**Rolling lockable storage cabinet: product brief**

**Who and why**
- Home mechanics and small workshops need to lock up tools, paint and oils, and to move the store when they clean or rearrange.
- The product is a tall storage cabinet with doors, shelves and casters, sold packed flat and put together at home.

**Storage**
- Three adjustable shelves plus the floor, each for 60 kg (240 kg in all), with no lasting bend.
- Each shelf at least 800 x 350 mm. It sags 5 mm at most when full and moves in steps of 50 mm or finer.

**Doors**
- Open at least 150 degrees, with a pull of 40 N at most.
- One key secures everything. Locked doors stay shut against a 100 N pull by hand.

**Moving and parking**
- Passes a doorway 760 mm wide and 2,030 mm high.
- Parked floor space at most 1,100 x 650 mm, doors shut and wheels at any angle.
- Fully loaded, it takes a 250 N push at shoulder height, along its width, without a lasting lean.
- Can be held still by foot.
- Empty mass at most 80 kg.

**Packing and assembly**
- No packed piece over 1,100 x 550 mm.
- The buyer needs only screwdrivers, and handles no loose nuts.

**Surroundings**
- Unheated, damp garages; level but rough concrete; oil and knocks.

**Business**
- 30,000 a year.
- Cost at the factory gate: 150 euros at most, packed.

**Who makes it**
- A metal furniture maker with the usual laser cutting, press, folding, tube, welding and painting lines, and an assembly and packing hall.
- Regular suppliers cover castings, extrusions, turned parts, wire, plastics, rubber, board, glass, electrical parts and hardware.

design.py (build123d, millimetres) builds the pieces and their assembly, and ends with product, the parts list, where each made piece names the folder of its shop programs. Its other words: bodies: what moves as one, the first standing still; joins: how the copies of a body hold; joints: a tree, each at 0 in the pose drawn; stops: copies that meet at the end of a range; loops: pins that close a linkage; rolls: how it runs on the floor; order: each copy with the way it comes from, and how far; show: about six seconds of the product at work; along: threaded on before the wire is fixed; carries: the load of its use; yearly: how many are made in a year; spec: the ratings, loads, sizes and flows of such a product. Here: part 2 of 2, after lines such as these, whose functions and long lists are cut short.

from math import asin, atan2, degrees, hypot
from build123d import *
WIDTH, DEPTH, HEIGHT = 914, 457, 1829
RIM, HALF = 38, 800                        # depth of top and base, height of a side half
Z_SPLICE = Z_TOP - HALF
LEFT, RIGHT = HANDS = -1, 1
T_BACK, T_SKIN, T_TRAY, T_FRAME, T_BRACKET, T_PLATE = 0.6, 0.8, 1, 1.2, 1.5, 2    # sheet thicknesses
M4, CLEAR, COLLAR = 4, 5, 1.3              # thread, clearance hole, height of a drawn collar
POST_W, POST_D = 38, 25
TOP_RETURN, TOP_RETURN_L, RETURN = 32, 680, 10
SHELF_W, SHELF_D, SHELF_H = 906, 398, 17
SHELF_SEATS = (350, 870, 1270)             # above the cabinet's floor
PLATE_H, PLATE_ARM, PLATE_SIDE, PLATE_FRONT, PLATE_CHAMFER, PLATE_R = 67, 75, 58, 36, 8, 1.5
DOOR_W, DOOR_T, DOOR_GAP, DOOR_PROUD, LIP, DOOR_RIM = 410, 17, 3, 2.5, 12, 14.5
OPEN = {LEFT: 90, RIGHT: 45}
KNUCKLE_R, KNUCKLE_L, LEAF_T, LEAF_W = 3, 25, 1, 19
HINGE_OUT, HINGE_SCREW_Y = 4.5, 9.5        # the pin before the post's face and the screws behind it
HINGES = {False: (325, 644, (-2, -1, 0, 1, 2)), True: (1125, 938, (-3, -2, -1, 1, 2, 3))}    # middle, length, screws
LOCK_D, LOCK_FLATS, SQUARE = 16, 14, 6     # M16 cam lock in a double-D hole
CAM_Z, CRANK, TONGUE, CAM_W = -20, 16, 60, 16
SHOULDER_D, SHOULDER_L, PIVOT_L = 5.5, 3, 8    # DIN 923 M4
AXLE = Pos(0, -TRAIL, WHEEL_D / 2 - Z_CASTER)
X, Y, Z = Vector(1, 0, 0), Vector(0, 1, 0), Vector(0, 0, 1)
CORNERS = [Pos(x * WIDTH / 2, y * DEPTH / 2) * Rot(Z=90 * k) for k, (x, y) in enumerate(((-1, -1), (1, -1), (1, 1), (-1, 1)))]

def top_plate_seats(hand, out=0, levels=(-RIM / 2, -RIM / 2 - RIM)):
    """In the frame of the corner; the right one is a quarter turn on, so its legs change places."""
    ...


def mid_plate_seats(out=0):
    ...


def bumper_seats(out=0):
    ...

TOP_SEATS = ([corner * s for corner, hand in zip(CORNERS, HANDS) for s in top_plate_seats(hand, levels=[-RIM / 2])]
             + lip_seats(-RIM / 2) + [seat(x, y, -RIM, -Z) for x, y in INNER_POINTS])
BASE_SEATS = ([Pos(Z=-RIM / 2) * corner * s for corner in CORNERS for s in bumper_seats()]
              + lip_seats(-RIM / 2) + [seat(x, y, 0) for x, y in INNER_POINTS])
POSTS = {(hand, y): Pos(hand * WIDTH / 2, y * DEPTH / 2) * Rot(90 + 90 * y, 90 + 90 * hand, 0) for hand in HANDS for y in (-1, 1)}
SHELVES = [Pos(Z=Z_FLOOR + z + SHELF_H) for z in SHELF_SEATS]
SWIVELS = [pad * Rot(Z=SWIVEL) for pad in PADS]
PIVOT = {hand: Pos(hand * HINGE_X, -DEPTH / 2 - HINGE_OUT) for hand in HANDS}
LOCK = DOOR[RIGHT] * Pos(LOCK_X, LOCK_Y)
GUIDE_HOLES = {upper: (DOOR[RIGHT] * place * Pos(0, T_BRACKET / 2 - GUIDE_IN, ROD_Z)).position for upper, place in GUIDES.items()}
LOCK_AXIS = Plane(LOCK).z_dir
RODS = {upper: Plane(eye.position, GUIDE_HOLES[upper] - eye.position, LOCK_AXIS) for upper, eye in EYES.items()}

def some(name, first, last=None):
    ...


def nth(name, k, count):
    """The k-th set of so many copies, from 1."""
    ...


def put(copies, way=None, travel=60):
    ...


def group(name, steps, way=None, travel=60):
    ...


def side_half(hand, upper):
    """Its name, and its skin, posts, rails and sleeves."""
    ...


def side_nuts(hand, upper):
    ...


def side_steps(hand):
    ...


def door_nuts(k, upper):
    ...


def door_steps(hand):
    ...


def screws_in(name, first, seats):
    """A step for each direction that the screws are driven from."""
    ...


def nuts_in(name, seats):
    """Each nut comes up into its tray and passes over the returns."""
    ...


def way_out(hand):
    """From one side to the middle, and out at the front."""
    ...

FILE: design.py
def shelf_steps(k):
    """Four hooks; the stiffener is swung in over the returns; then the shelf comes in aslant and is lowered about its left end."""
    hooks, edge = nth("Shelf hook", k, 4), SHELVES[k - 1].position - SHELF_W / 2 * X
    return [*[put(hook, [7 * Z, (20, -20)[n // 2] * Y, *way_out(HANDS[n % 2])]) for n, hook in enumerate(hooks)],
            {"group": f"shelf {k}", "steps": [put(f"Shelf-{k}"), put(f"Stiffener-{k}", -Z) | {"turn": {"at": SHELVES[k - 1].position, "axis": Z, "angle": 18}}]},
            put(f"@shelf {k}", [25 * Z, 42 * X, -500 * Y]) | {"turn": {"at": edge, "axis": -Y, "angle": 26}}]

def hinge(name, on, at, axis, moves=None, **more):
    return {"name": name, "type": "hinge", "on": on, "moves": moves or name, "at": at, "axis": axis, **more}


def made(material, finish, *names):
    return {name: {"folder": name.lower().replace(" ", "_"), "material": material, "finish": finish} for name in names}


def bought(what, *names, **more):
    return {name: {"bought": what, **more} for name in names}


def thread(d, start, end, male=True):
    return {"male": male, "d": d, "pitch": {M4: 0.7, 8: 1.25, LOCK_D: 1}[d], "from": [0, 0, start], "to": [0, 0, end]}


NAMES, LEVELS = {LEFT: "Left", RIGHT: "Right"}, {False: "Lower", True: "Upper"}
PAINT, ZINC, PLASTIC = "#dcdee0 paint", "zinc steel", "#9a9da1 plastic"
CASTERS = [(f"{end} caster", k) for end in ("Front", "Rear") for k in (1, 2)]
PAD_NAMES = ("Left caster pad-1", "Right caster pad-1", "Right caster pad-2", "Left caster pad-2")
NUTTED_BACKS = ("Lowest back-1", "Middle back-1", "Middle back-2")
PLATE_BEND = (POST_W + KNUCKLE_R - PLATE_R, HINGE_OUT + PLATE_R)    # its centre, from the hinge's pin; a door folded right back meets it
WIDE_OPEN = 180 + degrees(atan2(*PLATE_BEND[::-1]) - asin((PLATE_R + T_PLATE + DOOR_PROUD - HINGE_OUT) / hypot(*PLATE_BEND)))
ROLLING = Plane(SWIVELS[0])
SHELF_LOAD = 68 * 9.81


def door_body(hand):
    k = 1 + (hand == RIGHT)
    return [*[f"{NAMES[hand]} {level.lower()} door-1" for level in LEVELS.values()],
            *[f"{level} door {part}-{k}" for level in LEVELS.values() for part in ("stiffener", "leaf")],
            *[f"{name}-{k}" for name in ("Door bracket", "Door screw", "Joining nut", "Pull bezel", "Pull cup")],
            *nth("Door nut", k, 4), *nth("Bracket screw", k, 4), *nth("Edge screw", k, 4), *nth("Pull screw", k, 3)]


product = {
    "name": "Rolling steel storage cabinet",
    "yearly": 30000,
    "pieces": {
        **made("steel DC01", PAINT, "Base", "Top", "Top stiffener", "Stiffener", "Left caster pad", "Right caster pad",
               "Front post", "Rear post", "Rail", "Splice rail", "Splice angle", "Shelf",
               "Lowest back", "Middle back", "Top back", "Left top plate", "Right top plate", "Middle plate",
               "Lower door stiffener", "Upper door stiffener", "Door bracket", "Rod guide",
               *[f"{hand} {level.lower()} {part}" for hand in NAMES.values() for level in LEVELS.values() for part in ("skin", "door")]),
        **made("mild steel S235", ZINC, "Shelf hook", "Lock cam", "Upper lock rod", "Lower lock rod", "Tether eye"),
        **made("mild steel S235", PAINT, "Sleeve"),
        **made("PP", PLASTIC, "Bumper"),
        **made("ABS", PLASTIC, "Pull bezel", "Pull cup"),
        **bought("domed screw M4x8 with cross recess, head 7.6 x 2.2", "Angle screw", "Top screw", "Back screw", "Catch screw", "Bracket screw", "Door screw",
                 finish=ZINC, material="steel", threads=[thread(M4, 0, -8)]),
        **bought("domed screw M4x8 with cross recess, head 7.6 x 2.2", "Hinge screw, thread lock", finish=ZINC, material="steel", threads=[thread(M4, 0, -8)]),
        **bought("domed screw M4x30 with cross recess, head 7.6 x 2.2", "Splice screw", "Base screw", finish=ZINC, material="steel", threads=[thread(M4, 0, -30)]),
        **bought("ISO7045 M8x18", "Caster screw, thread lock"),
        **bought("ISO7045 M4x8", "Cam screw, thread lock"),
        **bought("wafer head screw M4x6, head 8 x 1.2", "Edge screw", finish=ZINC, material="steel", threads=[thread(M4, 0, -6)]),
        **bought("TAPPING 2.2x6.5", "Pull screw"),
        **bought("DIN 966 raised countersunk screw M4x10", "Plate screw", finish=ZINC, material="steel", threads=[thread(M4, -1.75, -10)]),
        **bought("DIN 966 raised countersunk screw M4x18", "Bumper screw, thread lock", finish=ZINC, material="steel", threads=[thread(M4, -1.75, -18)]),
        **bought("DIN 923 shoulder screw M4x3", "Pivot screw, thread lock", finish=ZINC, material="steel", threads=[thread(M4, -SHOULDER_L, -PIVOT_L)]),
        **bought("DIN 929 weld nut M8", "Weld nut", finish=PAINT, material="steel", threads=[thread(8, 0.9, -5.6, False)]),
        **bought("DIN 929 weld nut M4", "Base nut", "Top nut", "Side nut", finish=PAINT, material="steel", threads=[thread(M4, 0.55, -2.95, False)]),
        **bought("DIN 928 square weld nut M4", "Door nut", "Joining nut", "Seam nut", finish=PAINT, material="steel", threads=[thread(M4, 0, -3.5, False)]),
        **bought("magnetic catch, 30 N", "Magnetic catch", finish=ZINC, material="steel", grams=35),
        **{f"{level} {part} leaf": {"bought": f"continuous hinge 1 mm, {HINGES[upper][1]} long", "finish": PAINT, "material": "steel"}
           for upper, level in LEVELS.items() for part in ("post", "door")},
        # The keys come with the lock and are not drawn
        **bought("wafer cam lock M16, quarter turn, two keys", "Lock body", finish="chrome", material="zinc", threads=[thread(LOCK_D, 0, CAM_Z + 1)]),
        **bought("wafer cam lock M16, quarter turn, two keys", "Lock plug", finish="chrome", material="zinc", threads=[thread(M4, CAM_Z - 1.8, CAM_Z + 9, False)]),
        **bought("cam lock nut M16x1", "Lock nut", finish=ZINC, material="steel", threads=[thread(LOCK_D, 0, -4, False)]),
        **bought("swivel caster 127 mm with total lock of wheel and fork, 180 kg", "Front caster plate", "Front caster fork", "Brake pedal", finish=ZINC, material="steel"),
        **bought("swivel caster 127 mm with total lock of wheel and fork, 180 kg", "Front caster wheel", finish=PLASTIC, material="PP"),
        **bought("swivel caster 127 mm, 180 kg", "Rear caster plate", "Rear caster fork", finish=ZINC, material="steel"),
        **bought("swivel caster 127 mm, 180 kg", "Rear caster wheel", finish=PLASTIC, material="PP"),
    },
    "bodies": {
        "cabinet": ["Base-1"],
        "left door": door_body(LEFT),
        "right door": door_body(RIGHT) + ["Lock body-1", "Lock nut-1", *some("Rod guide", 1, 2)],
        "lock": ["Lock plug-1", "Lock cam-1", "Cam screw, thread lock-1", *some("Pivot screw, thread lock", 1, 2)],
        **{f"{level.lower()} rod": [f"{level} lock rod-1"] for level in LEVELS.values()},
        **{f"{part} {n}": [f"{name} {part}-{k}"] for n, (name, k) in enumerate(CASTERS, 1) for part in ("fork", "wheel")},
        **{f"brake {k}": [f"Brake pedal-{k}"] for k in (1, 2)},
    },
    "joins": [
        # Spot and projection welds
        ["Top stiffener-1", "Top-1", "weld"], ["Stiffener-4", "Base-1", "weld"],
        *[[f"Stiffener-{k}", f"Shelf-{k}", "weld"] for k in (1, 2, 3)],
        *[[nut, pad, "weld"] for k, pad in enumerate(PAD_NAMES, 1) for nut in nth("Weld nut", k, 4)],
        *[[nut, f"{tray}-1", "weld"] for tray, seats in (("Base", BASE_SEATS), ("Top", TOP_SEATS)) for nut in some(f"{tray} nut", 1, len(seats))],
        *[[nut, side_half(hand, upper)[1][0], "weld"] for hand in HANDS for upper in LEVELS for nut in side_nuts(hand, upper)],
        *[[f"{level} door {part}-{k}", f"{hand} {level.lower()} door-1", "weld"]
          for k, hand in enumerate(NAMES.values(), 1) for level in LEVELS.values() for part in ("stiffener", "leaf")],
        *[[nut, f"{hand} {level.lower()} door-1", "weld"]
          for k, hand in enumerate(NAMES.values(), 1) for upper, level in LEVELS.items() for nut in door_nuts(k, upper)],
        *[[nut, back, "weld"] for k, back in enumerate(NUTTED_BACKS, 1) for nut in nth("Seam nut", k, 2)],
        ["Rod guide-1", "Right upper door-1", "weld"], ["Rod guide-2", "Right lower door-1", "weld"],
        # Arc welds: pads to the deck and both rims, TIG stitches on the skins. The trays' own corners are TIG welded too
        *[[pad, "Base-1", "weld"] for pad in PAD_NAMES],
        *[[parts[a], parts[b], "weld"] for hand in HANDS for upper in LEVELS for parts in [side_half(hand, upper)[1]]
          for a, b in ((1, 0), (2, 0), (3, 1), (3, 2), (4, 1), (4, 2), (5, 3), (6, 3), (7, 3))],
        # Hooks hang by their noses in the posts' slots, and shelves stand in the hooks
        *[[hook, f"{('Front', 'Rear')[n // 2]} post-{1 + 2 * (n % 2) + (z > HALF)}", "rests"]
          for k, z in enumerate(SHELF_SEATS, 1) for n, hook in enumerate(nth("Shelf hook", k, 4))],
        *[[f"Shelf-{k}", hook, "rests"] for k in (1, 2, 3) for hook in nth("Shelf hook", k, 4)],
    ],

    "joints": [
        # Open doors swing freely; shut ones are held by the magnets
        *[hinge(f"{NAMES[hand].lower()} door", "cabinet", PIVOT[hand].position + Z_SPLICE * Z, hand * Z,
                range=[-OPEN[hand], WIDE_OPEN - OPEN[hand]], holds_by="hand") for hand in HANDS],
        hinge("lock", "right door", LOCK.position, LOCK_AXIS, range=[0, 90], holds_by=["Lock plug-1", "Lock body-1"]),
        *[hinge(f"{LEVELS[upper].lower()} rod", "lock", rod.origin, LOCK_AXIS) for upper, rod in RODS.items()],
        *[hinge(f"fork {n}", "cabinet", place.position, Z) for n, place in enumerate(SWIVELS, 1)],
        *[hinge(f"wheel {n}", f"fork {n}", (place * AXLE).position, ROLLING.x_dir) for n, place in enumerate(SWIVELS, 1)],
        *[hinge(f"brake {k}", f"fork {k}", (place * AXLE).position, ROLLING.x_dir, range=[0, 25], holds_by=[f"Brake pedal-{k}", f"Front caster fork-{k}"])
          for k, place in enumerate(SWIVELS[:2], 1)],
    ],
    # There is no stay, so a door that is forced past the corner plates dents.
    # A shut door lies on both catches, and one folded back on both corner plates; one of each is named
    "stops": [stop for k, hand in enumerate(HANDS, 1) for joint, door in [(f"{NAMES[hand].lower()} door", f"{NAMES[hand]} upper door-1")] for stop in (
        {"joint": joint, "at": -OPEN[hand], "between": [door, "Magnetic catch-2"]},
        {"joint": joint, "at": WIDE_OPEN - OPEN[hand], "between": [door, f"Middle plate-{k}"]})],
    "loops": [{"between": [f"{LEVELS[upper].lower()} rod", "right door"], "type": "slot", "at": GUIDE_HOLES[upper], "axis": LOCK_AXIS, "along": rod.x_dir}
              for upper, rod in RODS.items()],
    "rolls": {"along": ROLLING.y_dir, "wheels": [[f"wheel {n}", f"{name} wheel-{k}"] for n, (name, k) in enumerate(CASTERS, 1)]},

    # The maker welds and coats every panel first, and the buyer seats the shelves last; here each joins the build in one run
    "order": [
        *group("base", [put("Base-1"), *nuts_in("Base nut", BASE_SEATS), put("Stiffener-4", -Z), *[step for k, pad in enumerate(PAD_NAMES, 1) for step in group(
            f"pad {k}", [put(pad), put(nth("Weld nut", k, 4), Z)], [RETURN * (Y if k < 3 else -Y), -60 * Z])]]),
        *[step for hand in HANDS for step in group(f"{NAMES[hand]} side", side_steps(hand), Z)],
        *[put(nth("Base screw", k, 3), [40 * Z, *way_out(hand)]) for k, hand in enumerate(HANDS, 1)],
        *[step for k in (1, 2, 3) for step in shelf_steps(k)],
        *group("top", [put("Top-1"), *nuts_in("Top nut", TOP_SEATS), put("Top stiffener-1", -Z)], Z),
        *[put(nth("Top screw", k, 3), [-40 * Z, *way_out(hand)]) for k, hand in enumerate(HANDS, 1)],
        *[step for k, back in enumerate(NUTTED_BACKS, 1) for step in group(f"back {k}", [put(back), put(nth("Seam nut", k, 2), [-15 * Z, 40 * Y])], Y)],
        put("Top back-1", Y), put("Tether eye-1", Y), put(some("Back screw", 1, 36), Y),
        *[put([f"{name} {part}-{k}" for part in ("plate", "fork", "wheel")] + [f"Brake pedal-{k}"] * name.startswith("Front"), -Z) for name, k in CASTERS],
        *[put([screw for n in range(k, 9, 2) for screw in nth("Caster screw, thread lock", n, 2)], [-18.4 * Z, 40 * hand * X, -150 * Z]) for k, hand in enumerate(HANDS, 1)],
        *[put([f"{NAMES[hand]} top plate-1", f"Middle plate-{k}"], hand * X - Y) for k, hand in enumerate(HANDS, 1)],
        *screws_in("Plate screw", 1, [corner * s for corner, hand in zip(CORNERS, HANDS) for s in top_plate_seats(hand)]
                   + [POSTS[hand, -1] * s for hand in HANDS for s in mid_plate_seats()]),
        *[put(f"Bumper-{k}", corner.position) for k, corner in enumerate(CORNERS, 1)],
        *screws_in("Bumper screw, thread lock", 1, [corner * s for corner in CORNERS for s in bumper_seats()]),
        put("Magnetic catch-1", Z), put(some("Catch screw", 1, 2), Z), put("Magnetic catch-2", -Z), put(some("Catch screw", 3, 4), -Z),
        *[step for k, hand in enumerate(HANDS, 1) for step in (*group(f"{NAMES[hand]} door", door_steps(hand), -Y), put(nth("Hinge screw, thread lock", k, 11), way_out(hand)))],
    ],
    "show": [{"move": {"left door": -OPEN[LEFT]}, "seconds": 1.2}, {"move": {"right door": -OPEN[RIGHT]}, "seconds": 0.8},
             {"move": {"lock": 90}, "seconds": 0.5}, {"move": {"roll": 300}, "seconds": 1}, {"move": {"lock": 0}, "seconds": 0.5},
             {"move": {"right door": 90}, "seconds": 1}, {"move": {"left door": 45}, "seconds": 1}],
    # For level floors only: empty and with both doors open it tips at about 4 degrees. The tether's strap, wall hook and plugs come in the carton and are not drawn
    "carries": [{"on": [copy], "newtons": SHELF_LOAD} for copy in (*some("Shelf", 1, 3), "Base-1")],
    "spec": {"size": [None, None, HEIGHT]},
}
